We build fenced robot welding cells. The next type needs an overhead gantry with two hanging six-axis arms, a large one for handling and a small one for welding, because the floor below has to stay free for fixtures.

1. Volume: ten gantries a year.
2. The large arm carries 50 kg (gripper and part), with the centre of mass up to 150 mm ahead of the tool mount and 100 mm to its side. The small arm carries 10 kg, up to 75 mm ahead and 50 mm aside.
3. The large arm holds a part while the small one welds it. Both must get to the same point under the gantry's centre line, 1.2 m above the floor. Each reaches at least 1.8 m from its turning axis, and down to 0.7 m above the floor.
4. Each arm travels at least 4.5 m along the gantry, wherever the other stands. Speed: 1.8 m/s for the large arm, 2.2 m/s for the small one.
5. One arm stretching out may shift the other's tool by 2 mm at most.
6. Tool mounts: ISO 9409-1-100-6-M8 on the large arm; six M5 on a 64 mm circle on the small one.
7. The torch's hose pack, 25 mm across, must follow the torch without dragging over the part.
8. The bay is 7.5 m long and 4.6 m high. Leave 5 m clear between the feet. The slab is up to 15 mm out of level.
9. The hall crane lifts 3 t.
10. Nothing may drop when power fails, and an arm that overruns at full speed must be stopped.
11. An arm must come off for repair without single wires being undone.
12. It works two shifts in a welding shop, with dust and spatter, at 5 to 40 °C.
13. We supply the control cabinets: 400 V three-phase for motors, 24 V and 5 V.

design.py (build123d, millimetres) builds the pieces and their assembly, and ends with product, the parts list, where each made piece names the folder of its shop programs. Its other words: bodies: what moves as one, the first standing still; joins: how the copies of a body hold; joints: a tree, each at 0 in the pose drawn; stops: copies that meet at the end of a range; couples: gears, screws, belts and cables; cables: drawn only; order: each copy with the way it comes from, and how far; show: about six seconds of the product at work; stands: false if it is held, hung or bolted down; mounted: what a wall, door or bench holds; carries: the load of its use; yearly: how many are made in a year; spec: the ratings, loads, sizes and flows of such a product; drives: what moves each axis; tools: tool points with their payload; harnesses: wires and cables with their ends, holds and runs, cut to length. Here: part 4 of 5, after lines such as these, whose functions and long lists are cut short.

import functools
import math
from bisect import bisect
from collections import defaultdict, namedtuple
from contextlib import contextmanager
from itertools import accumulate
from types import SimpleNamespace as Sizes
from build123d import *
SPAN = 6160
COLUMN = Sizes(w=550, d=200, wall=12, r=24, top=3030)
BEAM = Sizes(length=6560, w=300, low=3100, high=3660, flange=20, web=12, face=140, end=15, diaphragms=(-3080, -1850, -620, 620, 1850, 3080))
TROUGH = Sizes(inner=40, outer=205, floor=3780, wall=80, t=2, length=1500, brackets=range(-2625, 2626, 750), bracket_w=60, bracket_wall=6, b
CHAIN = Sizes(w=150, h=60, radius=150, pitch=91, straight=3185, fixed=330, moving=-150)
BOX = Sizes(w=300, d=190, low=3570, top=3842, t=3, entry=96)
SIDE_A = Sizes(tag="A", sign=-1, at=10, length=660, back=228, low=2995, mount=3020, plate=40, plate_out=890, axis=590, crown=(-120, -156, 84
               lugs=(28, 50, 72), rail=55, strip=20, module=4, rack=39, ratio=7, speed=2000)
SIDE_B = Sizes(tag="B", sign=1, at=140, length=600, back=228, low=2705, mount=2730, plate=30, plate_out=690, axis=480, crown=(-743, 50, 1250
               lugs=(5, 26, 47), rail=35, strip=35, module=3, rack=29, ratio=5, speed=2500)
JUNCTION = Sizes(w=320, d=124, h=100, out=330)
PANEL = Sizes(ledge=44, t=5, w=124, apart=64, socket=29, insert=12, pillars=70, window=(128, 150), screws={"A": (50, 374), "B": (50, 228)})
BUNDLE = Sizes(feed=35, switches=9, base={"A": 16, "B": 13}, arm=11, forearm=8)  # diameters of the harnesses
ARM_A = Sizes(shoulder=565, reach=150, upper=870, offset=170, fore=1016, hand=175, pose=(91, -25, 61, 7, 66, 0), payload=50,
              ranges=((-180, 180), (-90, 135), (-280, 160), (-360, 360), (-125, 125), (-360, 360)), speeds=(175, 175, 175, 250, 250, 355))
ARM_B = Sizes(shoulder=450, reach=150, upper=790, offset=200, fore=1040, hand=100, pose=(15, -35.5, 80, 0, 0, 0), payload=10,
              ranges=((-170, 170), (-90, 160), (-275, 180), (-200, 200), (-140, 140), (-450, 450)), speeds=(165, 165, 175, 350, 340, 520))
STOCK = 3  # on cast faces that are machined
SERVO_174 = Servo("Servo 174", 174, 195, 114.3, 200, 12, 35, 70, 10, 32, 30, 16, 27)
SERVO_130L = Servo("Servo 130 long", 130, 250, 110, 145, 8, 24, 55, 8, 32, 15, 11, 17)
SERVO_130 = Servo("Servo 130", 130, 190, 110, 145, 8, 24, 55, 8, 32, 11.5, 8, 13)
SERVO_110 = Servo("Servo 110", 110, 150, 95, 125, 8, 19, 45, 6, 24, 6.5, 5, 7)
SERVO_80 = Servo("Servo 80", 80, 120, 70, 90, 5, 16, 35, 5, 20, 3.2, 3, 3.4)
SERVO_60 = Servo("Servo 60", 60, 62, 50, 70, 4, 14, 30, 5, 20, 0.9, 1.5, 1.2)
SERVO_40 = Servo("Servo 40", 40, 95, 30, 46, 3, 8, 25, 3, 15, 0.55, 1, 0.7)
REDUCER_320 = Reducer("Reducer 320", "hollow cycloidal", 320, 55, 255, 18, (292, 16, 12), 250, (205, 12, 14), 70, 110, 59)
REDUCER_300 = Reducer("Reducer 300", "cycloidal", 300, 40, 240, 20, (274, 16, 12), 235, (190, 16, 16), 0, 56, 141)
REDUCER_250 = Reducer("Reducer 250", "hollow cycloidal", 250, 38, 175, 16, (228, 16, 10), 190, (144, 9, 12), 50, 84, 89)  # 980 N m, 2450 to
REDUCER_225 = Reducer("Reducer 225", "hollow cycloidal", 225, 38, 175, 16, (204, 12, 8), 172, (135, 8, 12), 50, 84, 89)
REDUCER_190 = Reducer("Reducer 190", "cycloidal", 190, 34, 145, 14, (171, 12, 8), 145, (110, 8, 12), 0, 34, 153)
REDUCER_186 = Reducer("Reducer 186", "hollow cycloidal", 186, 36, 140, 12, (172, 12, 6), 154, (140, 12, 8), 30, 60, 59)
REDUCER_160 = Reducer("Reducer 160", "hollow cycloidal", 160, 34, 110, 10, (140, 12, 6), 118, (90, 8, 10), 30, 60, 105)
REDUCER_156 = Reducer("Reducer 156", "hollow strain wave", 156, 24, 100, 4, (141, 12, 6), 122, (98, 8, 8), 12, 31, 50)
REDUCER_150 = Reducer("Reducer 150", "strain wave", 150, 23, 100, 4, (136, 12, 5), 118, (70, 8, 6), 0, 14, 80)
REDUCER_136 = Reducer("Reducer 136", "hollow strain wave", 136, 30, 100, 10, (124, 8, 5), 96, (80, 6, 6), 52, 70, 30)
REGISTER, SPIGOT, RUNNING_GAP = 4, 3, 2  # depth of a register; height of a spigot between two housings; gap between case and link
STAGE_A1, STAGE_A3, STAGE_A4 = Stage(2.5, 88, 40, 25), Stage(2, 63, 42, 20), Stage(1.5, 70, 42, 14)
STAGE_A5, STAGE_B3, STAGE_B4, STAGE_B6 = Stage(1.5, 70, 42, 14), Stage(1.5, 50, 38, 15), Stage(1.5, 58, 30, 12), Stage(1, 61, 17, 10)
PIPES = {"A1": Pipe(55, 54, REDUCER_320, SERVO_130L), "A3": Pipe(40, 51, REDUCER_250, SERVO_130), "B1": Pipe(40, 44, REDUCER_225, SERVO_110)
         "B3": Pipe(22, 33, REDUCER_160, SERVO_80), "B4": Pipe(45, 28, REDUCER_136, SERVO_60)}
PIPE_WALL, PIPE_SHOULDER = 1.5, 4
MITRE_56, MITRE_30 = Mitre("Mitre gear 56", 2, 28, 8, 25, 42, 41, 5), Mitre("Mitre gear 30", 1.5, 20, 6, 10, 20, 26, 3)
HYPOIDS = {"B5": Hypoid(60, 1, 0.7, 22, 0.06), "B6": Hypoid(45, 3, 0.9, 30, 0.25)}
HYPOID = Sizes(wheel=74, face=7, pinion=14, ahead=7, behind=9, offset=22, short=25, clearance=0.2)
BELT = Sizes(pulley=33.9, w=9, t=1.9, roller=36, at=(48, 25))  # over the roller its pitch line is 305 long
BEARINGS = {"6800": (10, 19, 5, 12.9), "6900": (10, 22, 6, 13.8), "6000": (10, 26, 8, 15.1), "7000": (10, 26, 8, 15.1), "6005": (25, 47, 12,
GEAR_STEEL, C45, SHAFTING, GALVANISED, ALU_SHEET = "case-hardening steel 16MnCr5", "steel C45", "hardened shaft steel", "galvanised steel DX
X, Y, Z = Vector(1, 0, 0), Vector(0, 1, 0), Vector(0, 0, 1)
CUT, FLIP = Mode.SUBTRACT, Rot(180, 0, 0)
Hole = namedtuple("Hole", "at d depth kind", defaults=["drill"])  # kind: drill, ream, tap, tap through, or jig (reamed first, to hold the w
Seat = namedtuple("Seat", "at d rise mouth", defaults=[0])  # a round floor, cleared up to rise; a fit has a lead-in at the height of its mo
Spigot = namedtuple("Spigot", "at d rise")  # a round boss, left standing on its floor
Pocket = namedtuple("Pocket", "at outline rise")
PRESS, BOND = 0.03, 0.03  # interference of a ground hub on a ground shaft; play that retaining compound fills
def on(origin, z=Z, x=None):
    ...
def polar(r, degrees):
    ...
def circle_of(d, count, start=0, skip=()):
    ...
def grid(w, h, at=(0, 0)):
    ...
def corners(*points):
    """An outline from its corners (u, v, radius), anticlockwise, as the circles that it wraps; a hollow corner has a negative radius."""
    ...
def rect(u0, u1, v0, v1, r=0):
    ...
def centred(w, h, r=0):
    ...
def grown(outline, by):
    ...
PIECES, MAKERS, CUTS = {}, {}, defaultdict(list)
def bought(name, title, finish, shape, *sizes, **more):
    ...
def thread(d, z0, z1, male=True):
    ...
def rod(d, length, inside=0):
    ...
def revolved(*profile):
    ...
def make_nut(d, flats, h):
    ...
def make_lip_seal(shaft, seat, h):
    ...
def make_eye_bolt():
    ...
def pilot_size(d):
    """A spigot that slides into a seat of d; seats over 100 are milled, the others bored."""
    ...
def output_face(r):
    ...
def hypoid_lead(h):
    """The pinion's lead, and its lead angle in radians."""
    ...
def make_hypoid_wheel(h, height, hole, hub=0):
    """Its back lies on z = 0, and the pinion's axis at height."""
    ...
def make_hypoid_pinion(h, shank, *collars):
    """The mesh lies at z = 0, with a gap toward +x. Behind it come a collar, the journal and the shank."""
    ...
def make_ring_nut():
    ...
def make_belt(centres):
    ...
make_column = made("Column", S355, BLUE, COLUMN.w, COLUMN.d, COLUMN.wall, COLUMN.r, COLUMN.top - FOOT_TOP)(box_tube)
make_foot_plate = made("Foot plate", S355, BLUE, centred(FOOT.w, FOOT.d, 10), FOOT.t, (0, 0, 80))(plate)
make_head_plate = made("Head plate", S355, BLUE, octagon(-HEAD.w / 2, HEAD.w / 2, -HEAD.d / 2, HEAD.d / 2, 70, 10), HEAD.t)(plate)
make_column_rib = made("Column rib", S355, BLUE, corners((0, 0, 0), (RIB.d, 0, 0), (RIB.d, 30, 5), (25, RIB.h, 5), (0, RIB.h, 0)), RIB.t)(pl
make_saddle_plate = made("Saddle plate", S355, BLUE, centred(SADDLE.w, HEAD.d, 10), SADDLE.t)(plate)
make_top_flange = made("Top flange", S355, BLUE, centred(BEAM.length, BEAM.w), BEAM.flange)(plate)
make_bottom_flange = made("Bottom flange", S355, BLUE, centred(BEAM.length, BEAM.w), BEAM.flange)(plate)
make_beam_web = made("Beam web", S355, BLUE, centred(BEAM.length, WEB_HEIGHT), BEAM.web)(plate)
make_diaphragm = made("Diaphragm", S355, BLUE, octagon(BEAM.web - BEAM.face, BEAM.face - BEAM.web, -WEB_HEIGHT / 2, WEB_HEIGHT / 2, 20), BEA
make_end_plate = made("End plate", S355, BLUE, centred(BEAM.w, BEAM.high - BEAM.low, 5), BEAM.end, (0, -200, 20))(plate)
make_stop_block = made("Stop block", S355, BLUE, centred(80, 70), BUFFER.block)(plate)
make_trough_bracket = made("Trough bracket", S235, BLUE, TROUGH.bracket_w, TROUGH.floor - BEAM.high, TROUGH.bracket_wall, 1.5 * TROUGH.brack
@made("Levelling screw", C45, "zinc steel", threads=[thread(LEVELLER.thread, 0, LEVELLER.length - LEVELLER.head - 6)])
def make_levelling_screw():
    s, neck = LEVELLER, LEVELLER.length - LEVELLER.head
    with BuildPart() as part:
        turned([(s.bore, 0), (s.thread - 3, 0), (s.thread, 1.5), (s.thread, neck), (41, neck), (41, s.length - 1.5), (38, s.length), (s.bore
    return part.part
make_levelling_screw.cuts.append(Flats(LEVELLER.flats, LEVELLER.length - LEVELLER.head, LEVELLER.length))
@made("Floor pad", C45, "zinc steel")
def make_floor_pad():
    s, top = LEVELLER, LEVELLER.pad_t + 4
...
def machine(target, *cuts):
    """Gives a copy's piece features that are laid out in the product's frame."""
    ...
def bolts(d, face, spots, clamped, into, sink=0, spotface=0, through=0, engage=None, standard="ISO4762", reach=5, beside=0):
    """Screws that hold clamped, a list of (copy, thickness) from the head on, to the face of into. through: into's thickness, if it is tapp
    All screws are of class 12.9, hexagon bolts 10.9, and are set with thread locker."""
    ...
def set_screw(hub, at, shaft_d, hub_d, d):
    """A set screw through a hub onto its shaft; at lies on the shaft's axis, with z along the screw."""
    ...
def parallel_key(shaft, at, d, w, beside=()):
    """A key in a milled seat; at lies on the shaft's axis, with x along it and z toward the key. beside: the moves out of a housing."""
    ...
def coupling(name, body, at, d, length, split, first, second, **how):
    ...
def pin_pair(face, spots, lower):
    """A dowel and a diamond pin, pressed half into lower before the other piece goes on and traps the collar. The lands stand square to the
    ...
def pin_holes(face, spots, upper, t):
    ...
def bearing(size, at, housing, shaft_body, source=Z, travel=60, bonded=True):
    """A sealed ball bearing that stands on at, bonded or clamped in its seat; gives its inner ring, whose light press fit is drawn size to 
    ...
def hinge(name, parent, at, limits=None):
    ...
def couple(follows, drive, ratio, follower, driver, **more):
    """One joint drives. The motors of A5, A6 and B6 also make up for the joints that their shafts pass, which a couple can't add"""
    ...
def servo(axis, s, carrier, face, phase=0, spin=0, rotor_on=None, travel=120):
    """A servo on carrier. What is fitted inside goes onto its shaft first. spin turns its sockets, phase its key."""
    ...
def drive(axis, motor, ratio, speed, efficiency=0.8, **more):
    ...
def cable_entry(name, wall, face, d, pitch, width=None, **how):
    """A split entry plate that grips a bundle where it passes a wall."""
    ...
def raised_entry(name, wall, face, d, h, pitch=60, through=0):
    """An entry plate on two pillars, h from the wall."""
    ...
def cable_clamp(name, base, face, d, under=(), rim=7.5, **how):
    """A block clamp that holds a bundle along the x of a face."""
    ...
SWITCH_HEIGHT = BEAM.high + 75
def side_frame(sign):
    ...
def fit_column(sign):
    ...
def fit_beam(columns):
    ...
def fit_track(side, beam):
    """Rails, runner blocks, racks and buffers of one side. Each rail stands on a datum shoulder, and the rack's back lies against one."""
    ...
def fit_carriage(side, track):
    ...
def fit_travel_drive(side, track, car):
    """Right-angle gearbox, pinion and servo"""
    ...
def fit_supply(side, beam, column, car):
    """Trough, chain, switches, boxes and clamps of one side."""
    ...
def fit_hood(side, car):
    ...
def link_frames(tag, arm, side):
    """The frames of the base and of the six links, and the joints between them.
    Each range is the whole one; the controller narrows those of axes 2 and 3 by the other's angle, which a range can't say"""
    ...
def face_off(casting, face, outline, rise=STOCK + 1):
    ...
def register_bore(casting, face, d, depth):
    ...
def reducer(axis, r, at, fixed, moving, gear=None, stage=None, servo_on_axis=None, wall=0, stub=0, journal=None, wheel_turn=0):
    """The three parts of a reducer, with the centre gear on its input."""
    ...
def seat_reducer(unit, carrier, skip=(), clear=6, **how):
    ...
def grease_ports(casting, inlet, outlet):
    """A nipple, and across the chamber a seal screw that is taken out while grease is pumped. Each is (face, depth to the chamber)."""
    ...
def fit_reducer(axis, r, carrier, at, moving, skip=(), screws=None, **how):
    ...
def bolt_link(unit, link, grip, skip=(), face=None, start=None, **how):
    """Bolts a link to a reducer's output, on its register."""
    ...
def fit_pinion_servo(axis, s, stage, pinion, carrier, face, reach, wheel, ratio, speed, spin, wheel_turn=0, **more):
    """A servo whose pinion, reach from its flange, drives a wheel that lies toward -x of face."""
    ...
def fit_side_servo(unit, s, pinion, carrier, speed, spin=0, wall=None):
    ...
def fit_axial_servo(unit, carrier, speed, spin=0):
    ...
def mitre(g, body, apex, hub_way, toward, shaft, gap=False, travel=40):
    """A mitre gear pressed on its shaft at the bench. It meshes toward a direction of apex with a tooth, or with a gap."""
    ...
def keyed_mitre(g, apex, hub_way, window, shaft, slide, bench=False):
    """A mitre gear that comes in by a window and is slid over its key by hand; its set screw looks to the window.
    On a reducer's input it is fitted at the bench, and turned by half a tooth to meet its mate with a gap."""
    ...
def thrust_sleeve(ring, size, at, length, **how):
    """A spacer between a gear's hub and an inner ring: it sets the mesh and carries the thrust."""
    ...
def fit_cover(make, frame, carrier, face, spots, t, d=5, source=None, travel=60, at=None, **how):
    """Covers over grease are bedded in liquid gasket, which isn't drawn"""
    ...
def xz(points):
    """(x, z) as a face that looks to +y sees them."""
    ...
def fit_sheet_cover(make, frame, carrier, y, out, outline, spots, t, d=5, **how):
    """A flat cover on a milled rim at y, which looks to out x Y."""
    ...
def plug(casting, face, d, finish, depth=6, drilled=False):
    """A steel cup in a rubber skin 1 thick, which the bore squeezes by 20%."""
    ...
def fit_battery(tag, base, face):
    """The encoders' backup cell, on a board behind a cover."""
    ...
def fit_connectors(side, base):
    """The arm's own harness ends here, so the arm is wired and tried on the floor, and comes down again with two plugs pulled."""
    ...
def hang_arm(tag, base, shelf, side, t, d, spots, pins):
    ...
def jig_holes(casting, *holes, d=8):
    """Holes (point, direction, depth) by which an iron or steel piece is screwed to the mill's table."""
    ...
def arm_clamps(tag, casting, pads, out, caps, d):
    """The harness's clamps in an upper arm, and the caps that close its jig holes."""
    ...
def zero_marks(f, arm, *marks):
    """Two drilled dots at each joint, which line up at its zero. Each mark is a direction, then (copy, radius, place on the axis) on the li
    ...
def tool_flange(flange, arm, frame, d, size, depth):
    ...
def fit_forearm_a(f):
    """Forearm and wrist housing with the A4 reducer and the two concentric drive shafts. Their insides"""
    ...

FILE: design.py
def fit_hand_a(f, fore):
    """The A5 reducer, the hand housing, and the way of the A6 drive through both: cross shaft, belt, mitre pair, reducer."""
    wrist, apex = fore.wrist, fore.apex
    at = apex * on((0, A.seat5, 0), -Y)
    with aside("A5 reducer", way(at), 80):
        unit = reducer("A5", REDUCER_156, at, "A4", "A5", stub=16, journal=(MITRE_56.bore, MITRE_56.back + A.seat5))
        wheel5 = keyed_mitre(MITRE_56, apex, -Y, -Z, unit.input, 40, bench=True)
    face_off(wrist, at, 172)
    register_bore(wrist, at, REDUCER_156.spigot, 5)
    bolts(6, at, circle_of(141, 12, 15), [(unit.case, REDUCER_156.h)], wrist, sink=9, through=11)
    couple("A5 tube", unit.body, 1, fore.pinion5, wheel5)

    hand = put(make_a_hand_housing, "A5", f[5], path=[way(f[5], Y * -4.5), way(f[5], X * 200)])
    side, sideways = f[5] * on((0, A.side, 0), -Y), lambda x, y: f[5] * on((x, y, 0), Y)
    face_off(hand, side, [(0, 0, 108), (110, -60, 24), (110, 60, 24)])
    bolt_link(unit, hand, 24, skip=(0, 7), face=0, start=22.5 - ARM_A.pose[4], sink=9)  # none lies under the belt
    machine(hand, Pocket(side * Pos(0, 0, -14), [(0, 0, 21), (A.cross, 0, 21), (*BELT.at, 22)], 15), Hole(side * Pos(0, 0, -14), 14, 12), Hole(side * Pos(A.cross, 0, -14), 16, 60))
    machine(hand, Seat(side * Pos(0, 0, -20), 19, 7), Seat(side * Pos(A.cross, 0, -68), 19, 55))
    rings = [bearing("6800", sideways(A.cross, y), hand, "A6 hand shaft", -Z, 90) for y in (-37, -85)]
    hand_shaft = join("press", put(make_a6_hand_shaft, "A6 hand shaft", sideways(A.cross, A.hand_shaft[0]), -Z, 100), *rings)
    head = f[5] * Pos(A.cross, 0, 0)
    thrust_sleeve(rings[0], "6800", sideways(A.cross, -32), 6, path=[way(f[5], Y * 24), way(f[5], X * 60)])
    last = keyed_mitre(MITRE_30, head, -Y, X, hand_shaft, 16)
    ring = bearing("6800", sideways(0, -85), hand, "A6 cross shaft", -Z, 40)
    with aside("A6 cross shaft", way(f[4], Y), 200):
        cross = put(make_a6_cross_shaft, "A6 cross shaft", sideways(0, A.cross_shaft[0]))
        wheel6 = mitre(MITRE_30, "A6 cross shaft", apex, Y, -X, cross, gap=True, travel=90)
        thrust_sleeve(ring, "6800", sideways(0, MITRE_30.back), 49)
    lid = apex * on((0, A.wrist_cover, 0), Y)
    face_off(wrist, lid, 200)
    pin_pair(lid, A_WRIST_DOWELS, wrist)
    with aside("A wrist cover", way(lid), 40):
        cover = put(make_a_wrist_cover, "A4", lid)
        machine(cover, Seat(lid * Pos(0, 0, 8) * FLIP, 19, 8, 8), Seat(lid * Pos(0, 0, 10) * FLIP, 15, 3))
        join("press", cross, ring, bearing("6800", lid * Pos(0, 0, 3), cover, "A6 cross shaft", -Z, 20))
    pin_holes(lid, A_WRIST_DOWELS, cover, 12)
    bolts(5, lid, xz(A_WRIST_SCREWS), [(cover, 12)], wrist, sink=3)
    pulley = bought("Timing pulley", "timing pulley 5M, 22 teeth, bore 10 ground", "steel", rod, BELT.pulley, 12, 10 - PRESS, material=C45)
    pulleys = [join("press", put(pulley, s.body, s.at, -Z, 30), s) for s in (cross, hand_shaft)]
    with aside("A6 belt", way(side), 30):
        belt = put(bought("Timing belt", "timing belt 305-5MGT-9", "black rubber", make_belt, A.cross, material="rubber CR"), "A5", side * Pos(0, 0, -11.5))
        rim, d = BELT.roller + 3, BELT.roller
        roller = bought("Tension roller", f"flanged belt tension roller {d} on an eccentric bush", "steel", revolved,
                        (0, 0), (10, 0), (10, 1), (rim, 1), (rim, 2), (d, 2), (d, 12), (rim, 12), (rim, 13), (0, 13), material=C45)
        roller = put(roller, "A5", side * Pos(*BELT.at, -14), Y, 30)
    bolts(5, roller.at, [(0, 0)], [(roller, 13)], hand, sink=5, through=10 + REGISTER + STOCK, engage=8)
    fit_cover(make_a_belt_cover, side, hand, side, A_BELT_SCREWS, 3, 4)

    case5, top, at = unit.case, f[5] * on((A.head, 0, 0), X), f[5] * on((A.seat6, 0, 0), X)
    face_off(hand, top, 164, 20)
    register_bore(hand, top, A.pilot6, REGISTER)
    case = put(make_a6_gear_case, "A5", top * Pos(0, 0, -SPIGOT), travel=40)
    with aside("A6 reducer", way(at), 60):
        unit = reducer("A6", REDUCER_150, at, "A5", "A6", stub=20, journal=(MITRE_30.bore, A.cross + MITRE_30.back - A.seat6))
        first = keyed_mitre(MITRE_30, head, X, -Z, unit.input, 40, bench=True)
    bolts(5, top, circle_of(136, 12, 15), [(unit.case, REDUCER_150.h), (case, A.seat6 - A.head)], hand, sink=6, engage=10)
    flange = put(make_a_tool_flange, "A6", at * Pos(0, 0, link_face(REDUCER_150)), travel=30)
    bolts(6, at * Pos(0, 0, output_face(REDUCER_150)), circle_of(78, 8, 22.5), [(flange, 13)], unit.output, sink=7)
    tool_flange(flange, ARM_A, f[6], 100, 8, 13)
    grease_ports(wrist, *[(apex * on((0, 0, 54 * out), Z * out), 13) for out in (1, -1)])
    grease_ports(hand, *[(f[5] * Rot(a, 0, 0) * on((108, 75, 0), Y), 48) for a in (60, -60)])
    hinge("A6 hand shaft", "A5", hand_shaft.at)
    hinge("A6 cross shaft", "A4", cross.at)
    couple("A6 hand shaft", unit.body, 1, last, first)
    couple("A6 cross shaft", "A6 hand shaft", None, *pulleys, belt=belt.name)
    couple("A6 motor", "A6 cross shaft", 1, fore.pinion6, wheel6)
    return Sizes(housing=hand, case5=case5, case6=unit.case, flange=flange)


def fit_arm_a(car):
    f, speeds = link_frames("A", ARM_A, SIDE_A), ARM_A.speeds
    with aside("arm A", [0, 0, -1], 200):
        turret = put(make_a_turret, "A1", f[1])
        jig_holes(turret, *[((*polar(200, a), 296), Z, 28) for a in (40, 235, 315)])
        unit1 = fit_reducer("A1", REDUCER_320, turret, f[1] * Rot(0, 0, A.motor1) * on((0, 0, A.seat1), -Z), car.body, skip=(0, 15), gear=make_a1_centre_gear, stage=STAGE_A1)
        # The dog, like the bumper on the upper arm, meets blocks that a cell adds to narrow the range; for the full range there are none.
        dog_face = f[1] * on((206, 0, A.seat1), -Z, Y)
        face_off(turret, dog_face, centred(110, 100, 12))
        dog = put(make_a1_stop_dog, "A1", f[1] * on((216, 0, A.seat1), -X, Y), Y, 30)
        bolts(8, dog_face, [(-12, 0), (12, 0)], [(dog, 68)], turret, engage=13)
        plug(turret, f[1] * on((186, 50, 328), X), 56, "black rubber", drilled=True)
        base = put(make_a_base, car.body, f[0], -Z, 60)
        jig_holes(base, *[((x, y, 186), Z, 28) for x, y in grid(280, 300, (-20, 0))])
        bolt_link(unit1, base, 35, face=345, spotface=14)
        deck = f[1] * Pos(0, 0, A.deck)
        face_off(turret, deck, corners((-280, -240, 0), (-22, -240, 0), (-22, 60, 0), (0, 110, 32), (0, 240, 0), (-280, 240, 0)))
        fit_side_servo(unit1, SERVO_130L, make_a1_pinion, turret, speeds[0], spin=A.motor1, wall=25)
        cable_entry("A deck", turret, deck * Pos(0, 0, STOCK), BUNDLE.base["A"], 70)
        grease_ports(turret, (deck * Pos(-60, -125), 23), (deck * Pos(90, 105, STOCK), 26))

        unit2 = fit_reducer("A2", REDUCER_300, turret, f[1] * on((ARM_A.reach, A.seat2, ARM_A.shoulder), Y), "A2", servo_on_axis=SERVO_174, wall=A.wall2)
        wall = f[1] * on((0, A.seat2 - A.wall2, 0), -Y)
        face_off(turret, wall, rect(-60, 360, 348, 750))
        fit_axial_servo(unit2, turret, speeds[1], spin=180)
        grease_ports(turret, *[(f[1] * on((ARM_A.reach + 168 * out, -4, ARM_A.shoulder), X * out), 58) for out in (-1, 1)])
        upper = put(make_a_upper_arm, "A2", f[2], Y, 60)
        jig_holes(upper, *[((20, 263, z), Y, 130) for z in (440, 520)], d=10)
        bolt_link(unit2, upper, A.hub - 68, start=11.25 + ARM_A.pose[1])
        machine(upper, Seat(f[2] * on((A_LUG[0], 180, A_LUG[1]), Y), 44, 18))
        bumper = put(bought("Stop bumper", "polyurethane stop bumper 40 x 8", "black rubber", rod, 40, 8, material="TPU"), "A2", f[2] * on((A_LUG[0], 180, A_LUG[1]), Y), travel=30)
        bolts(12, bumper.at, [(0, 0)], [(bumper, 8)], upper)
        arm_clamps("A", upper, A_CLAMP_PADS, Y, [(20, y, z) for y, z in ((138, 440), (254, 440), (144, 520), (251, 520))], 10)

        with aside("A elbow", way(f[3], -Y), 60):
            elbow = put(make_a_elbow_housing, "A3", f[3])
            unit3 = fit_reducer("A3", REDUCER_250, elbow, f[3] * on((0, A.seat3, 0), Y), "A2", skip=(0, 15), screws={"engage": 18}, gear=make_centre_gear_225, stage=STAGE_A3)
            inner = f[3] * on((0, A.back3, 0), -Y)
            face_off(elbow, inner, rect(-150, 230, -130, 73))
            fit_side_servo(unit3, SERVO_130, make_a3_pinion, elbow, speeds[2], spin=180)
            grease_ports(elbow, (f[3] * on((180, 70, -25), X), 14), (f[3] * on((174, 109, 220), X), 36))
            machine(elbow, Hole(f[3] * on((196, 81, 18), X), 8, 12, "tap"))  # for a valve block
            raised_entry("A elbow", elbow, inner * Pos(-15, 0), BUNDLE.arm, 120)
            with aside("A forearm", way(f[3], X), 120):
                fore = fit_forearm_a(f)
                motors, roll = f[3] * on((A.motors, 0, ARM_A.offset), X), ARM_A.pose[3]
                parallel_key(fore.shaft, motors * Rot(0, 0, roll) * on((0, 0, 43), X, Z), MITRE_30.bore, MITRE_30.key)
                muff = coupling("A6 coupling", "A6 motor", motors * Rot(0, 0, roll) * Pos(0, 0, 6), 32, 44, 29.5, (SERVO_80.shaft, SERVO_80.key), (MITRE_30.bore, MITRE_30.key), source=-Z, travel=30)
                set_screw(muff, muff.at * on((0, 0, 37), Y), MITRE_30.bore, 32, 6)
            seat_reducer(fore.unit, elbow, skip=(0, 11), clear=14, engage=11, reach=12, beside=120)
            rear = f[3] * on((A.motors, 0, 0), -X, -Y)
            face_off(elbow, rear, corners((-180, A.floor - 1, 0), (-25, A.floor - 1, 0), (-25, 60, 0), (180, 60, 0), (180, 300, 0), (-180, 300, 0)))
            for axis, turn, pinion, wheel, reach, ratio, more in (("A4", 0, make_a4_pinion, fore.unit.gear, A.gear4, REDUCER_186.ratio, {}),
                                                                  ("A5", 180, make_a5_pinion, fore.wheel, A.gear5, REDUCER_156.ratio, {"with": "A4"})):
                face = motors * Rot(0, 0, turn) * Pos(centres(STAGE_A4), 0)
                register_bore(elbow, face * FLIP, SERVO_80.spigot, 15)
                fit_pinion_servo(axis, SERVO_80, STAGE_A4, pinion, elbow, face, reach - A.motors, wheel, ratio, speeds[3], 90 - turn, roll, **more)
            register_bore(elbow, motors * FLIP, SERVO_80.spigot, 15)
            with servo("A6", SERVO_80, elbow, motors, roll, spin=90, rotor_on="A4") as motor:
                drive("A6", motor, REDUCER_150.ratio, speeds[5], 0.7, **{"with": "A4"})  # it turns with A5 as well
            hand = fit_hand_a(f, fore)
        bolt_link(unit3, upper, 26, face=250)
        bridge = put(make_a_cable_bridge, "A1", f[1], Y, 120)
        face_off(bridge, deck * FLIP, rect(-140, 8, -210, -108, 12))
        bolts(6, deck, grid(98, 50, (-66, 159)), [(bridge, 12)], turret, reach=80, beside=X * -300)
        cable_clamp("A bridge", bridge, f[1] * on((A_BRIDGE_CLAMP[0], 286, A_BRIDGE_CLAMP[1]), Y) * Rot(0, 0, -40), BUNDLE.arm, rim=4.5, sink=4, through=9)
        fit_connectors(SIDE_A, base)
        fit_battery("A", base, f[0] * on((-294, 0, 95), -X, Z))

        sleeve = fit_cover(make_a1_motor_sleeve, f[1], turret, deck, A1_SLEEVE_EARS, 12, travel=330)
        ear_faces = [f[1] * Pos(x, y, 720) for x, y in A1_CAP_EARS]
        machine(sleeve, *[Hole(face, 8, 13) for face in ear_faces])
        inserts = [join("press", put(bought("Threaded insert", "knurled heat-set insert M6", "brass", rod, 8, 12, material="brass C360"), "A1", face * Pos(0, 0, -12), travel=30), sleeve) for face in ear_faces]
        cap = put(make_a1_motor_cap, "A1", f[1], travel=60)
        for face, insert in zip(ear_faces, inserts):
            bolts(6, face, [(0, 0)], [(cap, 6)], insert, through=12)
        fit_cover(make_a2_motor_cover, f[1], turret, wall, A2_EARS, 6, travel=260)
        fit_cover(make_a3_motor_cover, f[3], elbow, inner, A3_EARS, 6, travel=240)
        fit_cover(make_a_wrist_motor_cover, f[3], elbow, rear, [(-y, z) for y, z in A_WRIST_EARS], 6, travel=220)
        fit_sheet_cover(make_a_bridge_cover, f[1], bridge, A.bridge, 1, A_BRIDGE, A_BRIDGE_SCREWS, 4)
        fit_sheet_cover(make_a_shoulder_cover, f[2], upper, A.cover2, 1, A_SHOULDER_COVER, [(-58, 107), (58, 107), (-54, 278), (46, 278)], 4, 6, standard="ISO7380",
                        source=way(f[2], Vector(0, 1, 4).normalized()))
        fit_sheet_cover(make_a_elbow_cover, f[2], upper, A.cover3, 1, A_ELBOW_COVER, [(0, 693), (-56, 766), (56, 766), *[(x, ARM_A.upper + z) for x, z in circle_of(186, 6, 0, (4, 5))]], 4, 6, engage=8)
    hang_arm("A", base, car.shelf, SIDE_A, 28, 20, A_BASE_BOLTS, A_BASE_DOWELS)
    zero_marks(f, ARM_A, (Y, (base, 165, 203), (unit1.case, 160, 219)), (-Z, (unit2.case, 150, 56), (upper, 155, 70)), (Z, (upper, 113, 151), (unit3.case, 125, 137)),
               (Z, (fore.unit.case, 93, 210), (fore.forearm, 80.5, 224)), (-X, (hand.case5, 78, -65), (hand.housing, 96, -84)), (Y, (hand.case6, 75, -24), (hand.flange, 62.5, -9)))
    return f


# ------------------------------------------------------------------ fitting: arm B
def roller_ring(axis, at, housing):
    """Its outer ring sits in a register of the housing; gives the inner one."""
    d, split, holes = getattr(RING, axis)
    title = f"crossed roller ring {RING.bore} x {d} x {RING.h}, sealed, with mounting holes"
    outer = copy(bought(f"Roller ring {d} outer", title, "steel", rod, pilot_size(d), RING.h, split + 0.06, material="bearing steel 100Cr6"), housing.body, at)
    inner = copy(bought(f"Roller ring {d} inner", title, "steel", rod, split, RING.h, RING.bore, material="bearing steel 100Cr6"), axis, at)
    step([outer, inner], way(at), 40)
    bolts(4, at, circle_of(holes, 8, 22.5 * (axis == "B6")), [(outer, RING.h)], housing, sink=4.5, engage=9)
    return inner


def fit_hand_b(f):
    """The tilting hand with its spur stage and hollow flange. Its inside"""
    hand = copy(make_b_hand_housing, "B5", f[5])
    along, apex = lambda x, y=0, out=1: f[5] * on((x, y, 0), X * out), f[5] * Pos(0, B.shaft, 0)
    seat, floor = f[5] * on((0, B.ring + RING.h, 0), -Y), B.head - RING.h
    face_off(hand, seat, 72)
    register_bore(hand, seat, RING.bore, B.hub[0] - B.ring - RING.h)
    machine(hand, Seat(seat * Pos(0, 0, -18), B.window, 17))
    face_off(hand, along(B.head), 124)
    register_bore(hand, along(B.head), RING.B6[0], RING.h)
    machine(hand, Seat(along(floor - 12), 67, 13))
    register_bore(hand, along(floor - 12), 47, 4)
    # The pinion is built up first, on a mandrel, and the housing is lowered over it.
    machine(hand, Seat(along(19, B.shaft, -1), B.window, 52), Seat(along(57, B.shaft, -1), 22, 39), Seat(along(floor + 0.5, B.shaft, -1), 20, 14), Hole(f[5] * on((19, -28, -9), -X), 4, 40))
    pinion = put(make_b6_pinion, "B6 pinion", along(12, B.shaft))
    front = bearing("6900", along(51, B.shaft), hand, pinion.body, -Z)
    thrust_sleeve(front, "6900", along(33, B.shaft), 18, source=-Z, travel=50)
    join("press", pinion, front, bearing("6900", along(27, B.shaft), hand, pinion.body, -Z))
    thrust_sleeve(front, "6900", along(MITRE_30.back, B.shaft), 1, source=-Z, travel=30)
    driven = mitre(MITRE_30, pinion.body, apex, X, -Y, pinion)
    step([hand], way(f[5], X), 110)
    plug(hand, along(-26, B.shaft, -1), B.window, "#c9c6bd plastic", None)
    seal = bought("Lip seal 40x47", "radial shaft seal 40 x 47 x 4", "black rubber", make_lip_seal, RING.bore, 47, 4, material="rubber NBR")
    join("press", put(seal, "B5", along(floor - 12, 0, -1), -Z, 40), hand)
    wheel = put(make_b6_ring_gear, "B6", along(floor - 15), travel=40)
    inner = roller_ring("B6", along(floor), hand)
    flange = put(make_b_tool_flange, "B6", along(B.head - 5), travel=20)
    bolts(4, along(floor), circle_of(RING.inner, 6, 15), [(flange, 18), (inner, RING.h)], wheel, sink=8, through=11, engage=9)
    tool_flange(flange, ARM_B, f[6], 64, 5, 13)
    grease_ports(hand, (f[5] * on((0, -34, 32), Z), 18), (f[5] * on((64, 49, 0), Y), 17))
    hinge("B6 pinion", "B5", pinion.at)
    couple("B6 pinion", "B6", -STAGE_B6.wheel / STAGE_B6.pinion, pinion, wheel)
    return Sizes(hand=hand, flange=flange, driven=driven, apex=apex)


def hypoid(axis, part, shape, *sizes, **more):
    h = HYPOIDS[axis]
    return bought(f"{axis} hypoid {part}", f"high-ratio hypoid {part}, {h.teeth}:{h.starts}, hardened and lapped as a pair", "steel", shape, h, *sizes, material=GEAR_STEEL, **more)


def fit_hypoid_pinion(name, arm, side):
    """Two angular contact bearings, back to back, take the thrust. Matched spacers preload them; a nut clamps each row of rings."""
    along = lambda x, out=1: arm.at * on((x, *B.pinions[name]), X * out, Y * side)
    (rear, front), mesh, body, (_, outside, width, _) = B.journals, ARM_B.fore - HYPOID.short, f"{name} motor", BEARINGS["7000"]
    machine(arm, Seat(along(B.wall, -1), 29, 10), Hole(along(B.wall, -1), 28, 9, "tap"), Hole(along(B.wall, -1), outside, front + width - B.wall, "ream"),
            Seat(along(front + width + 4, -1), outside - 0.3, 48), Seat(along(ARM_B.fore - 14, -1), 16, 70))
    put(bought("Setting ring", "ground shim ring 25.5 x 22, 4 thick, chosen for the mesh", "steel", rod, outside - 0.5, 4, 22, material=C45), arm.body, along(front + width),
        path=[way(arm.at, X * -56), way(arm.at, Y * -60)])
    with aside(f"{name} pinion", path=[way(arm.at, X * -16), way(arm.at, X * -56), way(arm.at, Y * -60)], lead=-hypoid_lead(HYPOIDS[name])[0], at=spot(along(mesh))):
        pinion = put(hypoid(name, "pinion", make_hypoid_pinion, SERVO_40.shaft, front + width - mesh, rear - 6 - mesh, B.shank - mesh,
                            threads=[thread(10, rear - 6 - mesh, rear + 1 - mesh) | {"pitch": 0.75}]), body, along(mesh))
        ring = bearing("7000", along(front), arm, body, -Z, bonded=False)
        thrust_sleeve(ring, "7000", along(rear + width), front - rear - width, source=-Z, travel=60)
        put(bought("Outer spacer", "ground spacer sleeve 26 x 22, 20 long", "steel", rod, outside - 0.1, front - rear - width, 22, material=C45), arm.body, along(rear + width), -Z, 60)
        join("press", pinion, ring, bearing("7000", along(rear), arm, body, -Z, bonded=False))
        put(bought("Lock nut M10", "ISO4035 M10x0.75", None, make_nut, 10, 16, 5), body, along(rear, -1), travel=30)
        parallel_key(pinion, along(B.shank + 8) * on((0, 0, 0), X, Z), SERVO_40.shaft, SERVO_40.key)
    put(bought("Ring nut M28", "threaded retaining ring M28 x 1", "blackened steel", make_ring_nut, material=C45, threads=[thread(28, 0, 6)]), arm.body, along(rear, -1),
        path=[way(arm.at, X * -30), way(arm.at, Y * -60)])
    return pinion


def fit_wrist_b(f):
    """The side arm with the two small servos, their shafts and hypoid sets, and the hand. Its inside"""
    arm = put(make_b_wrist_arm, "B4", f[4])
    axis = lambda y, out=1: f[4] * on((ARM_B.fore, y, 0), Y * out)
    face_off(arm, f[4] * on((B.plate, 0, 0), -X), grown(B_SECTION, 12))
    face_off(arm, axis(B.face), 215)
    register_bore(arm, axis(B.face), RING.B5[0], B.face - B.ring)
    machine(arm, Seat(axis(B.ring + 1, -1), HYPOID.wheel + 2, 40))
    inner = roller_ring("B5", axis(B.ring), arm)
    with aside("B hand", way(f[4], Y), 80):
        hand = fit_hand_b(f)
    screws, wheels = circle_of(RING.inner, 8, skip=(0, 4)), {}  # the pinion's bore lies where the other two would
    with aside("B5 hub", way(f[4], -Y), 70):
        hub = put(make_b5_hub, "B5", axis(B.hub[0], -1))
        wheels["B5"] = put(hypoid("B5", "wheel", make_hypoid_wheel, B.ring - B.pinions["B5"][0], B.wheel_bore), "B5", axis(B.ring, -1), travel=30)
        with aside("B6 cross shaft", way(f[4], -Y), 60):  # each bearing is pressed on while the shaft's other end stands on the anvil
            cross = put(make_b6_cross_shaft, "B6 cross shaft", axis(B.shaft - 12, -1))
            rings = [bearing("6000", axis(B.hub[1]), hub, cross.body, -Z, 30)]
        rings.append(bearing("6000", axis(B.shaft - MITRE_30.back - 1, -1), hub, cross.body, -Z, 30))
        thrust_sleeve(cross, "6900", axis(B.shaft - MITRE_30.back, -1), 1, source=-Z, travel=30)
        driver = mitre(MITRE_30, cross.body, hand.apex, -Y, X, cross, gap=True)
        wheels["B6"] = put(hypoid("B6", "wheel", make_hypoid_wheel, B.pinions["B6"][0] - B.wheel6, MITRE_30.bore - PRESS, B.hub[1] - B.wheel6), cross.body, axis(B.wheel6), -Z, 30)
        machine(wheels["B6"], *[Hole(axis(B.wheel6, -1) * Pos(*p), 8, 9) for p in screws])
        join("press", cross, wheels["B6"], *rings)
    bolts(4, axis(B.ring + RING.h, -1), screws, [(wheels["B5"], B.ring - B.pinions["B5"][0] - HYPOID.pinion / 2 - HYPOID.clearance), (inner, RING.h)], hand.hand, sink=4, engage=9, reach=30)
    hinge("B6 cross shaft", "B5", cross.at)
    couple("B6 cross shaft", "B6 pinion", -1, driver, hand.driven)
    s, (start, end) = SERVO_40, B.drive_shaft
    for name, side, speed, stage in zip(B.pinions, (1, -1), ARM_B.speeds[4:], (1, STAGE_B6.wheel / STAGE_B6.pinion)):
        pinion, ratio = fit_hypoid_pinion(name, arm, side), HYPOIDS[name].teeth / HYPOIDS[name].starts
        along = lambda x: f[4] * on((x, *B.pinions[name]), X, Y * side)
        register_bore(arm, along(B.plate) * FLIP, s.spigot, 28)
        with servo(name, s, arm, along(B.plate), spin=90 - 90 * side, travel=230) as motor:
            with aside(f"{name} drive shaft", way(f[4], X), 30):
                shaft, muffs = put(make_b_drive_shaft, motor.body, along(start)), []
                for x, out in ((start, -1), (end, 1)):
                    parallel_key(shaft, along(x - 8 * out) * on((0, 0, 0), X, Z), s.shaft, s.key)
                    muffs.append(coupling("B coupling", motor.body, along(x + out / 2 - 16), 18, 32, 16, (s.shaft, s.key), (s.shaft, s.key), source=Z * out, travel=30))
            for muff, z in ((muffs[0], 8), (muffs[0], 24), (muffs[1], 8)):  # the last bore slides on the pinion's key, so that the motor takes no thrust
                set_screw(muff, muff.at * on((0, 0, z), Y), s.shaft, 18, 4)
        couple(motor.body, wheels[name].body, ratio, pinion, wheels[name])
        drive(name, motor, ratio * stage, speed, 0.7, **({"with": "B5"} if name == "B6" else {}))
    fit_sheet_cover(make_b_wrist_cover, f[4], arm, B.lid, -1, rect(851, 1100, -70, 70), B_LID_SCREWS, 3, 4)
    grease_ports(arm, *[(axis(-94) * Rot(0, 0, a) * on((54, 0, 0), X), 17) for a in (-68, 68)])
    machine(arm, *[Hole(f[4] * on((x, -14, z), Y), 6, 10, "tap") for x in (855, 889) for z in (-45, 38)])  # for a hose guide
    return arm, hand.hand, hand.flange

def fit_arm_b(car):
    f, speeds = link_frames("B", ARM_B, SIDE_B), ARM_B.speeds
    with aside("arm B", [0, 0, -1], 200):
        turret = put(make_b_turret, "B1", f[1])
        jig_holes(turret, ((-138, 0, 327), Z, 32), ((72, 135, 303), Z, 24))
        unit1 = fit_reducer("B1", REDUCER_225, turret, f[1] * Rot(0, 0, B.motor1) * on((0, 0, B.seat1), -Z), car.body, skip=(0, 11), gear=make_centre_gear_225, stage=STAGE_A3)
        base = put(make_b_base, car.body, f[0], -Z, 60)
        jig_holes(base, *[((*polar(111, a), 213), Z, 16) for a in B_BASE_JIG])
        bolt_link(unit1, base, 28, face=206)
        deck = f[1] * Pos(0, 0, B.deck)
        face_off(turret, deck, rect(-170, 170, -13, 190))
        fit_side_servo(unit1, SERVO_110, make_b1_pinion, turret, speeds[0], spin=-90)
        grease_ports(turret, (deck * Pos(52, 30), 19), (f[1] * on((0, 165, 320), Y), 14))
        machine(turret, *[Hole(f[1] * on((x, 165, 299), Y), 8, 12, "tap") for x in (-42, 42)])  # for a hose bracket
        cable_entry("B deck", turret, deck * Pos(0, 3) * Rot(0, 0, 90), BUNDLE.base["B"], 64)
        unit2 = fit_reducer("B2", REDUCER_190, turret, f[1] * on((ARM_B.reach, B.seat2, ARM_B.shoulder), -Y), "B2", servo_on_axis=SERVO_110, wall=B.wall2)
        wall = f[1] * on((0, B.seat2 + B.wall2, 0), Y)
        face_off(turret, wall, xz(rect(-140, 320, 343, 590)))
        fit_axial_servo(unit2, turret, speeds[1], spin=180)
        cable_entry("B wall", turret, f[1] * on((-30, B.seat2 - STOCK, 372), -Y, Z), BUNDLE.arm, 60)
        grease_ports(turret, *[(f[1] * Pos(ARM_B.reach, -32, ARM_B.shoulder) * Rot(0, -a, 0) * on((r, 0, 0), X), r - 66) for a, r in B2_PORTS])
        eye = f[1] * on((190, -38, 555), Z)
        machine(turret, Seat(eye, 26, 9), Hole(eye, 8, 16, "tap"))
        put(bought("Eye bolt", "eye bolt DIN 580 M8", "zinc steel", make_eye_bolt, material=C45, threads=[thread(8, 0, -13)]), "B1", eye, travel=20)

        upper = put(make_b_upper_arm, "B2", f[2], -Y, 60)
        jig_holes(upper, *[((0, -172, z), -Y, 80) for z in (230, 400)])
        bolt_link(unit2, upper, 23, face=215)
        for x, z in B_PLUGS:
            plug(upper, f[2] * on((x, -94.5, z), Y), 36, "black rubber", 12)
        arm_clamps("B", upper, B_CLAMP_PADS, -Y, [(0, y, z) for y in (-97, -159) for z in (230, 400)], 8)
        with aside("B elbow", way(f[3], Y), 60):
            elbow = put(make_b_elbow_housing, "B3", f[3])
            unit3 = fit_reducer("B3", REDUCER_160, elbow, f[3] * on((0, B.seat3, 0), -Y), "B2", skip=(0, 11), screws={"sink": 9}, gear=make_b3_centre_gear, stage=STAGE_B3)
            inner = f[3] * on((0, B.seat3 + servo_depth(REDUCER_160, SERVO_80), 0), Y)
            face_off(elbow, inner, xz(rect(-110, 118, -110, 112, 21)))
            fit_side_servo(unit3, SERVO_80, make_b3_pinion, elbow, speeds[2], spin=180)
            raised_entry("B elbow", elbow, inner * Pos(-22, 0), BUNDLE.arm, 80)
            grease_ports(elbow, *[(f[3] * Pos(x, -30, z) * Rot(0, -a, 0) * on((r, 0, 0), X), 14) for x, z, r, a in ((0, 0, 80, 240), (176, 40, 18, -10))])
            plug(elbow, f[3] * on((B_ELBOW_PLUG[0], 56, B_ELBOW_PLUG[1]), Y), 34, "#c9c6bd plastic")
            at = f[3] * on((B.seat4, 0, ARM_B.offset), X) * Rot(0, 0, B4_MOTOR)
            machine(elbow, Seat(at, REDUCER_136.d + 2, 36))
            face_off(elbow, at * Pos(0, 0, REDUCER_136.h), 165)
            with aside("B4 reducer", way(at), 120):
                unit4 = reducer("B4", REDUCER_136, at, "B3", "B4", make_b4_centre_gear, STAGE_B4)
            seat_reducer(unit4, elbow, skip=(0, 7), clear=0, engage=11)
            rear = f[3] * on((B.seat4 - servo_depth(REDUCER_136, SERVO_60), 0, ARM_B.offset), -X)
            face_off(elbow, rear * Pos(*polar(centres(STAGE_B4), -B4_MOTOR)), 88)
            fit_side_servo(unit4, SERVO_60, make_b4_pinion, elbow, speeds[3], spin=180 - B4_MOTOR)
            grease_ports(elbow, (rear * Pos(-27, -25, STOCK), 17), (rear * Pos(30, -21, STOCK), 17))
            # The harness is held at the edge of the pipe, which leaves a way of 30 for a torch's hose pack.
            edge = lambda frame, x, out: frame * Rot(B4_HARNESS, 0, 0) * on((x, 16.5, 0), X * out)
            machine(elbow, Seat(rear * Pos(0, 0, -PIPE_SHOULDER - 1), PIPES["B4"].d - 2 * PIPE_WALL, 9))
            cable_entry("B rear", elbow, edge(rear * on((0, 0, STOCK), -Y, -Z), 0, -1), BUNDLE.forearm, 56, 14.5, engage=8)

            d, count, size = REDUCER_136.out_bolts
            links = [unit4.output]
            for k in range(3):
                turn = B4_MOTOR + 30 * k
                face = f[4] * on((B.root + k * B.tube, 0, 0), X) * Rot(0, 0, turn)
                tube = put(make_b_forearm_tube, "B4", face, travel=40) if k < 2 else put(make_b_motor_housing, "B4", f[4], X, 40)
                face_off(tube, face * FLIP, 170)
                register_bore(tube, face * FLIP, REDUCER_136.out, REGISTER)
                if k < 2:
                    tip = face * Pos(0, 0, B.tube + REGISTER)
                    face_off(tube, tip, 120)
                    machine(tube, Spigot(tip * Pos(0, 0, -REGISTER - 0.5), REDUCER_136.out - 0.04, REGISTER + 0.5), *[Hole(tip * Pos(*p), 11, 22) for p in circle_of(d, count)])
                bolts(size, face * Pos(0, 0, REGISTER), circle_of(d, count), [(tube, 14)], links[-1], engage=11)
                links.append(tube)
            housing = links[-1]
            cable_entry("B housing", housing, edge(f[4], B.housing + 18, 1), BUNDLE.forearm, 56, 14.5, engage=8)
        bolt_link(unit3, upper, 19, face=175)
        fit_connectors(SIDE_B, base)
        fit_battery("B", base, f[0] * on((-142, 0, 123), -X, Y))

        front = f[4] * on((B.plate, 0, 0), X)
        face_off(housing, front, grown(B_SECTION, 12))
        pin_pair(front, B_PLATE_DOWELS, housing)
        with aside("B wrist", way(f[4], X), 160):
            wrist, hand, flange = fit_wrist_b(f)
        pin_holes(front, B_PLATE_DOWELS, wrist, 10)
        bolts(5, front, B_PLATE_SCREWS, [(wrist, 10)], housing, engage=11, beside=120)
        fit_cover(make_b_motor_hatch, f[4] * Pos(0, 0, -66), housing, f[4] * on((0, 0, -63), -Z), xz(B_HATCH_SCREWS), 3, 4, engage=7)
        dog = f[1] * on((-150, 0, 312), -X)
        fit_cover(make_b1_stop_dog, dog, turret, dog, [(-11, 0), (11, 0)], 8, 6)
        cover = fit_cover(make_b_turret_cover, f[1], turret, wall, xz(B_COVER_EARS), 6, travel=220)
        face_off(cover, wall * FLIP, rect(-125, 295, 325, 590, 12))
        fit_cover(make_b3_motor_cover, f[3], elbow, inner, xz(B3_EARS), 6, 4, travel=160)
        shroud = f[3] * on((B.shroud, 0, ARM_B.offset), -X, -Y)
        fit_cover(make_b_rear_guard, shroud, elbow, shroud, [polar(72.5, a) for a in (15, 90, 165)], 2, 3, travel=20)
    hang_arm("B", base, car.shelf, SIDE_B, 20, 16, grid(250, 250), [(-92, 134), (92, -134)])
    zero_marks(f, ARM_B, (X, (base, 100, 229), (unit1.case, 112.5, 243)), (X, (unit2.case, 95, -84), (upper, 100, -97)), (Z, (upper, 80, -97), (unit3.case, 80, -84)),
               (Z, (elbow, 74.5, 196), (links[1], 56, 210)), (Z, (wrist, 54, -67), (hand, 33, -48)), (Z, (hand, 49, -23), (flange, 38, -7)))
    machine(elbow, *[Hole(f[3] * on((x, 80, 130), Y), 6, 10, "tap") for x in (135, 158)])  # for a wire feeder
    return f


# ------------------------------------------------------------------ wiring
PHASES = (("U", "brown"), ("V", "black"), ("W", "grey"), ("PE", "green-yellow"))
SUPPLY, DATA, BACKUP = (("5V", "red", 0.2), ("0V", "black", 0.2)), (("D+", "green", 0.02), ("D-", "yellow", 0.02)), (("BAT+", "pink", 0.001), ("BAT-", "grey", 0.001))


def phases(axis):
    return [(f"{axis} {net}", colour, MOTORS[axis].amps * (net != "PE")) for net, colour in PHASES]


def brake(axis):
    return [(net, colour, min(1, MOTORS[axis].amps / 5)) for net, colour in ((f"{axis} BK+", "red"), ("BK-", "blue"))]


def data(axis):
    return [(f"{axis} {net}", colour, amps) for net, colour, amps in DATA]


def core_size(axis, *sizes):
    return next(mm2 for mm2, amps in sizes if MOTORS[axis].amps <= amps)


def cable(size, start, end, nets, first=1, last=1):
    """A cable whose cores take the pins from first on at its start, and from last on at its end."""
    return {"kind": f"{len(nets)}x{size}", "from": start, "to": end, "cores": [[net, str(first + k), str(last + k), colour, amps] for k, (net, colour, amps) in enumerate(nets)]}


def harness(name, runs, after, **contents):
    stations = {s for run in runs for s in (run["via"] if isinstance(run, dict) else run) if isinstance(s, str)}
    return {"name": name, "after": after, "ends": {s: ENDS[s] for s in ENDS if s in stations}, "holds": {s: HOLDS[s] for s in HOLDS if s in stations}, "runs": runs, **contents}


def via(frame, *points):
    return [spot(frame, *p) for p in points]


def breakout(name, frame, point, along):
    HOLDS[name] = {"at": spot(frame, *point), "along": way(frame, along)}
    return name


def tied(*run):
    return {"via": list(run), "cover": "ties"}


def feed_cables(axes, start, end):
    """A screened cable for each motor and one cable for the brakes; on plugs of their own, the encoders' pairs and their sensed supply."""
    power, signal = [(start.format(kind), end.format(kind)) for kind in ("power", "signal")]
    motors = [cable(f"{core_size(axis, (0.75, 3), (1.5, 8), (4, 18))} screened chain cable 600 V", *power, phases(axis), 4 * k + 1, 4 * k + 1) for k, axis in enumerate(axes)]
    brakes = [brake(axis)[0] for axis in axes]
    pairs = [net for axis in axes for net in data(axis)] + [(f"{net} sense", colour, 0.001) for net, colour, _ in SUPPLY]
    return [*motors, cable("1 chain cable", *power, [*brakes, ("BK-", "blue", sum(amps for *_, amps in brakes))], 29, 29), cable("0.25 screened twisted-pair chain cable", *signal, pairs),
            cable("2.5 screened chain cable", *signal, [(net, colour, round(len(axes) * amps, 1)) for net, colour, amps in SUPPLY], 17, 17)]


def track_harnesses(side, car):
    t, frame, travel = side.tag, side_frame(side.sign), car.body
    axes, wall, end = [f"{t}{n}" for n in range(1, 7)] + [travel], SPAN / 2 + COLUMN.d / 2, BEAM.length / 2 + BEAM.end
    deck = deck_height(side) + JUNCTION.h
    low, high = breakout(f"{t} feed fork", frame, (wall + 30, 1560, 50), Y), breakout(f"{t} box fork", car.frame, (112, deck + 240, JUNCTION.out), Y)
    feed = harness(f"Feed {t}", [
        tied(f"{t} column power", 260, low, 141, f"{t} feed 1700", 902, f"{t} feed 2600", 890, *via(frame, (end + 30, COLUMN.top, 50)), f"{t} feed end",
             1010, *via(frame, (end - 10, 3740, 75), (end - 200, 3825, 105)), f"{t} trough 2625", 752, f"{t} trough 1875", 752, f"{t} trough 1125", 788, f"{t} fixed"),
        [f"{t} column signal", 260, low],
        *[{"via": [f"{t} fixed", round(CHAIN.straight + math.pi * CHAIN.radius - short), f"{t} towed {kind} in"], "chain": True} for kind, short in (("power", 50), ("signal", 54))]],
        FITTED[f"{t} chain"], cables=feed_cables(axes, t + " column {}", t + " towed {} in"))
    drop = harness(f"Carriage {t}", [tied(f"{t} towed power", 350, *via(car.frame, (45, 4075, 355)), f"{t} lid", BOX.top - deck - 222, high, 188, f"{t} box power in"),
                                     [f"{t} towed signal", 385, *via(car.frame, (-10, 4075, 362)), f"{t} lid"], [high, 186, f"{t} box signal in"]],
                   FITTED[f"{t} lid"], cables=feed_cables(axes, t + " towed {}", t + " box {} in"))
    rise = round(ENDS[f"{travel} power"]["at"][2] - deck)
    motor = harness(f"Travel motor {t}", [[f"{t} box motor", rise - 102, f"{travel} power"]], FITTED[f"{t} box"],
                    cables=[cable("2.5 screened cable 600 V", f"{t} box motor", f"{travel} power", phases(travel) + brake(travel))])
    encoder = harness(f"Travel encoder {t}", [[f"{t} box encoder", rise - 85, f"{travel} encoder"]], FITTED[f"{t} box"],
                      cables=[cable("0.25 screened twisted-pair cable", f"{t} box encoder", f"{travel} encoder", [*SUPPLY, *data(travel), *BACKUP])])
    clamps = [f"{t} switches {u}" for u in reversed(TROUGH.brackets[1:])]
    turn_in = lambda u: via(frame, (u - 90, SWITCH_HEIGHT + 20, 25), (u - 55, SWITCH_HEIGHT - 5, 80))
    switches = harness(f"Switches {t}", [
        tied(f"{t} column switches", 420, f"{t} switches 1700", 902, f"{t} switches 2600", 890, *via(frame, (end + 15, COLUMN.top, -80)), f"{t} switches end",
             990, *via(frame, (end - 10, 3720, -60), (end - 250, 3795, 10)), clamps[0], 752, clamps[1]),
        [clamps[1], *[word for clamp in clamps[2:] for word in (752, clamp)], 820, *via(frame, (TROUGH.brackets[0] + 120, SWITCH_HEIGHT + 10, 30)), f"{t} minus"],
        [clamps[0], 260, *turn_in(TROUGH.brackets[-1]), f"{t} plus"], [clamps[1], 260, *turn_in(TROUGH.brackets[-2]), f"{t} home"]], FITTED[f"{t} box"],
        cables=[cable("0.25 cable", f"{t} column switches", f"{t} {name}", [(f"{name} 24V", "brown", 0.02), (name, "black", 0.01), (f"{name} 0V", "blue", 0.02)], 3 * k + 1)
                for k, name in enumerate(("minus", "home", "plus"))])
    earths = [harness(f"Earth {box}", [[f"{box} PE", length, f"{box} stud"]], ENDS[f"{box} stud"]["on"], wires=[["PE", f"{box} PE.1", f"{box} stud.1", "6 mm2 green-yellow flex"]])
              for box, length in ((f"{t} column", 115), (f"{t} box", 84))]
    return [feed, drop, motor, encoder, switches, *earths]


def axis_wires(axis, k, start, end, shared):
    """Loose fine-stranded wires and one thin screened pair, which bear twisting. On a plug that all axes share, axis k has its own pins."""
    size = core_size(axis, (0.5, 3), (0.75, 5), (1.5, 8), (2.5, 13), (4, 18))
    nets = [("power", 6, pin, net, size if pin < 5 else 0.25) for pin, net in enumerate(phases(axis) + brake(axis), 1)] + [("signal", 4, pin, net, 0.5) for pin, net in enumerate(SUPPLY, 1)]
    wires = [[net, f"{start[kind]}.{count * k + pin}", f"{end[kind]}.{count * k * shared + pin}", f"{mm2} mm2 {colour} PTFE flex 600 V", amps] for kind, count, pin, (net, colour, amps), mm2 in nets]
    return wires, cable("0.14 screened twisted pair PTFE robot cable", start["signal"], end["signal"], data(axis), 4 * k + 3, 4 * k * shared + 3) | {"d": 2.2}


def backup_wires(*stations):
    """The cell's two wires, from each (plug, first pin) to the next."""
    return [[net, f"{a}.{i + k}", f"{b}.{j + k}", f"0.14 mm2 {colour} PTFE flex", amps] for (a, i), (b, j) in zip(stations, stations[1:]) for k, (net, colour, amps) in enumerate(BACKUP)]


def arm_harnesses(side, car, runs, jumpers):
    """The arm's own harness, and the two jumpers from the carriage's box to its base. The clamps are tightened with each joint in the middle of its range."""
    t, axes = side.tag, [f"{side.tag}{n}" for n in range(1, 7)]
    base, box, hood = [{kind: f"{t} {place} {kind}" for kind in jumpers} for place in ("base", "box", "jumper")]
    inside = [axis_wires(axis, k, base, {"power": f"{axis} power", "signal": f"{axis} encoder"}, False) for k, axis in enumerate(axes)]
    outside = [axis_wires(axis, k, box, hood, True) for k, axis in enumerate(axes)]
    backup = backup_wires((f"{t} battery", 1), (base["signal"], 25), *[(f"{axis} encoder", 5) for axis in axes])
    wires = sum((w for w, _ in outside), backup_wires((box["signal"], 25), (hood["signal"], 25)))
    arch = lambda u, out: via(car.frame, (u, deck_height(side) + 225, (side.axis + out + JUNCTION.out) / 2))
    return [harness(f"Arm {t}", runs, FITTED[f"{t} battery"], wires=sum((w for w, _ in inside), backup), cables=[pair for _, pair in inside]),
            *[harness(f"Jumper {t} {kind}", [{"via": [box[kind], jumpers[kind], *arch(u, out), hood[kind]], "cover": "braid"}], FITTED[f"{t} shelf"],
                      wires=[w for w in wires if w[1].startswith(box[kind])], cables=[pair for _, pair in outside if pair["from"] == box[kind]])
              for kind, u, out in (("power", 8, PANEL.apart / 2), ("signal", -30, -PANEL.apart / 2))]]


def motor_leads(start, axis, lengths, *points):
    return [tied(start, lengths[0], *points, f"{axis} power"), tied(start, lengths[1], *points, f"{axis} encoder")]


def harness_a(car, f):
    """It twists on the axes of A1, A2 and A3."""
    shoulder, wrist = breakout("A2 fork", f[1], (44, -62, 500), Z), breakout("A wrist fork", f[3], (-100, -30, 180), Z)
    return arm_harnesses(SIDE_A, car, [
        ["A base power", 80, "A base"], ["A base signal", 80, "A base"], ["A base signal", 395, *via(f[0], (20, 55, 95), (-150, 50, 110)), "A battery"],
        ["A base", 236, "A deck"], *motor_leads("A deck", "A1", (175, 180)),
        tied("A deck", 215, *via(f[1], (-25, -25, 410), (10, -62, 440)), shoulder), *motor_leads(shoulder, "A2", (85, 125)),
        tied("A deck", 450, *via(f[1], (-5, 35, 395), (-25, 95, 390), (-58, 160, 385), (-66, 255, 385), (-30, 297, 405)), "A bridge"),
        ["A bridge", 545, *via(f[1], (135, 288, 550), (150, 240, 565)), *via(f[2], (0, 170, 10), (0, 146, 80)), "A upper 1"], tied("A upper 1", 486, "A upper 2"),
        ["A upper 2", 450, *via(f[2], (0, 215, 820), (0, 200, 864), (0, 150, 870), (0, 30, 870)), "A elbow"],
        {"via": ["A elbow", 275, *via(f[3], (-18, -125, 25), (-32, -100, 68), (-80, -50, 100), (-97, -40, 130)), wrist], "cover": "braid"},
        *[tied("A elbow", 282, *via(f[3], (-15, -128, 17 * up), (-12, -95, 54 * up), (5, -30, 54 * up), (22, -15, 30 * up)), f"A3 {kind}") for up, kind in ((-1, "encoder"), (1, "power"))],
        *[run for axis, y, lengths in (("A4", 67, (195, 185)), ("A5", -67, (155, 155)), ("A6", 0, (150, 145))) for run in motor_leads(wrist, axis, lengths, *via(f[3], (-62, y, 246)))]],
        {"power": 475, "signal": 425})


def harness_b(car, f):
    """It twists on the axes of B1, B3 and B4, and passes B2 in a loop round the hub."""
    return arm_harnesses(SIDE_B, car, [
        ["B base power", 80, "B base"], ["B base signal", 80, "B base"], ["B base signal", 200, *via(f[0], (-45, 20, 95), (-55, 30, 140)), "B battery"], ["B base", 230, "B deck"],
        *motor_leads("B deck", "B1", (210, 235)), *motor_leads("B deck", "B2", (225, 255), *via(f[1], (30, 15, 420), (62, 60, 480))),
        tied("B deck", 245, *via(f[1], (-5, 20, 385), (-25, 0, 385)), "B wall"),
        {"via": ["B wall", 575, *via(f[1], (-22, -110, 356), (40, -160, 300), (110, -205, 370), (150, -180, 445)), *via(f[2], (-8, -135, 70)), "B upper 1"], "cover": "braid"},
        tied("B upper 1", 514, "B upper 2"), ["B upper 2", 375, *via(f[2], (0, -150, 755), (0, -115, 790), (0, -10, 790)), "B elbow"],
        *motor_leads("B elbow", "B3", (90, 110), *via(f[3], (-26, 108, -12))),
        *motor_leads("B elbow", "B4", (320, 305), *via(f[3], (-18, 105, 25), (-10, 80, 65), (0, 20, 95), (55, -35, 140))),
        {"via": ["B elbow", 360, *via(f[3], (-18, 105, 25), (-10, 80, 70), (-8, 25, 130), (45, -10, 195)), "B rear"], "cover": "braid"},
        # The wrist's leads lie in a loop, so that they come out of the housing's mouth to be plugged in.
        ["B rear", 520, "B housing"], *[run for axis, (_, z) in B.pinions.items() for run in motor_leads("B housing", axis, (285, 295), *via(f[4], (735, 38, z), (798, 26, 1.5 * z), (776, 2, 1.3 * z)))]],
        {"power": 375, "signal": 340})


COLUMNS = {sign: fit_column(sign) for sign in (1, -1)}
WELDED, LINKS, HARNESSES = fit_beam(COLUMNS), {}, []
for SIDE in (SIDE_A, SIDE_B):
    RAILS = fit_track(SIDE, WELDED[SIDE.tag])
    CARRIAGE = fit_carriage(SIDE, RAILS)
    fit_travel_drive(SIDE, RAILS, CARRIAGE)
    fit_supply(SIDE, WELDED[SIDE.tag], COLUMNS[SIDE.sign], CARRIAGE)
    LINKS[SIDE.tag] = (fit_arm_a if SIDE is SIDE_A else fit_arm_b)(CARRIAGE)
    fit_hood(SIDE, CARRIAGE)
    HARNESSES += [*track_harnesses(SIDE, CARRIAGE), *(harness_a if SIDE is SIDE_A else harness_b)(CARRIAGE, LINKS[SIDE.tag])]


def liner(d, *points):
    """An empty guide hose for welding wire, hung on arm B's elbow until a torch is fitted."""
    ways = [(Vector(b) - Vector(a)).normalized() for a, b in zip(points[:1] + points[:-1], points[1:] + points[-1:])]
    return {"d": d, "finish": "black rubber", "through": [["B3", spot(LINKS["B"][3], *p), way(LINKS["B"][3], w)] for p, w in zip(points, ways)]}


def conduit(f):
    """The empty conduit for a torch's hose pack, across B's open wrist."""
    return {"d": 35, "finish": "black rubber", "through": [["B4", spot(f[4], B.plate, 10, 0), way(f[4], X)], ["B5", spot(f[5], 56, 0, 0), way(f[5], X)]]}


def copies(piece):
    return [at * MAKERS[piece]() for at in PLACES[piece]]

def posture(seconds, a, b):
    move = {}
    for side, arm, (place, *angles) in ((SIDE_A, ARM_A, a), (SIDE_B, ARM_B, b)):
        move |= {f"travel {side.tag}": place - side.at, **{f"{side.tag}{n}": angle - drawn for n, (angle, drawn) in enumerate(zip(angles, arm.pose), 1)}}
    return {"move": move, "seconds": seconds}


if __name__ == "__main__":
    assembly = Compound(children=[
        *copies("Foot plate"),  # Foot plate
        *copies("Column"),  # Column
        *copies("Head plate"),  # Head plate
        *copies("Column rib"),  # Column rib
        *copies("Levelling screw"),  # Levelling screw
        *copies("Floor pad"),  # Floor pad
        *copies("Anchor stud"),  # Anchor stud
        *copies("Washer M16"),  # Washer M16
        *copies("Nut M16"),  # Nut M16
        *copies("Bottom flange"),  # Bottom flange
        *copies("Diaphragm"),  # Diaphragm
        *copies("Beam web"),  # Beam web
        *copies("Top flange"),  # Top flange
        *copies("Trough bracket"),  # Trough bracket
        *copies("Rail strip A"),  # Rail strip A
        *copies("Rack strip A"),  # Rack strip A
        *copies("Stop block"),  # Stop block
        *copies("End plate"),  # End plate
        *copies("Saddle plate"),  # Saddle plate
        *copies("Rail strip B"),  # Rail strip B
        *copies("Rack strip B"),  # Rack strip B
        *copies("Dowel 16x50"),  # Dowel 16x50
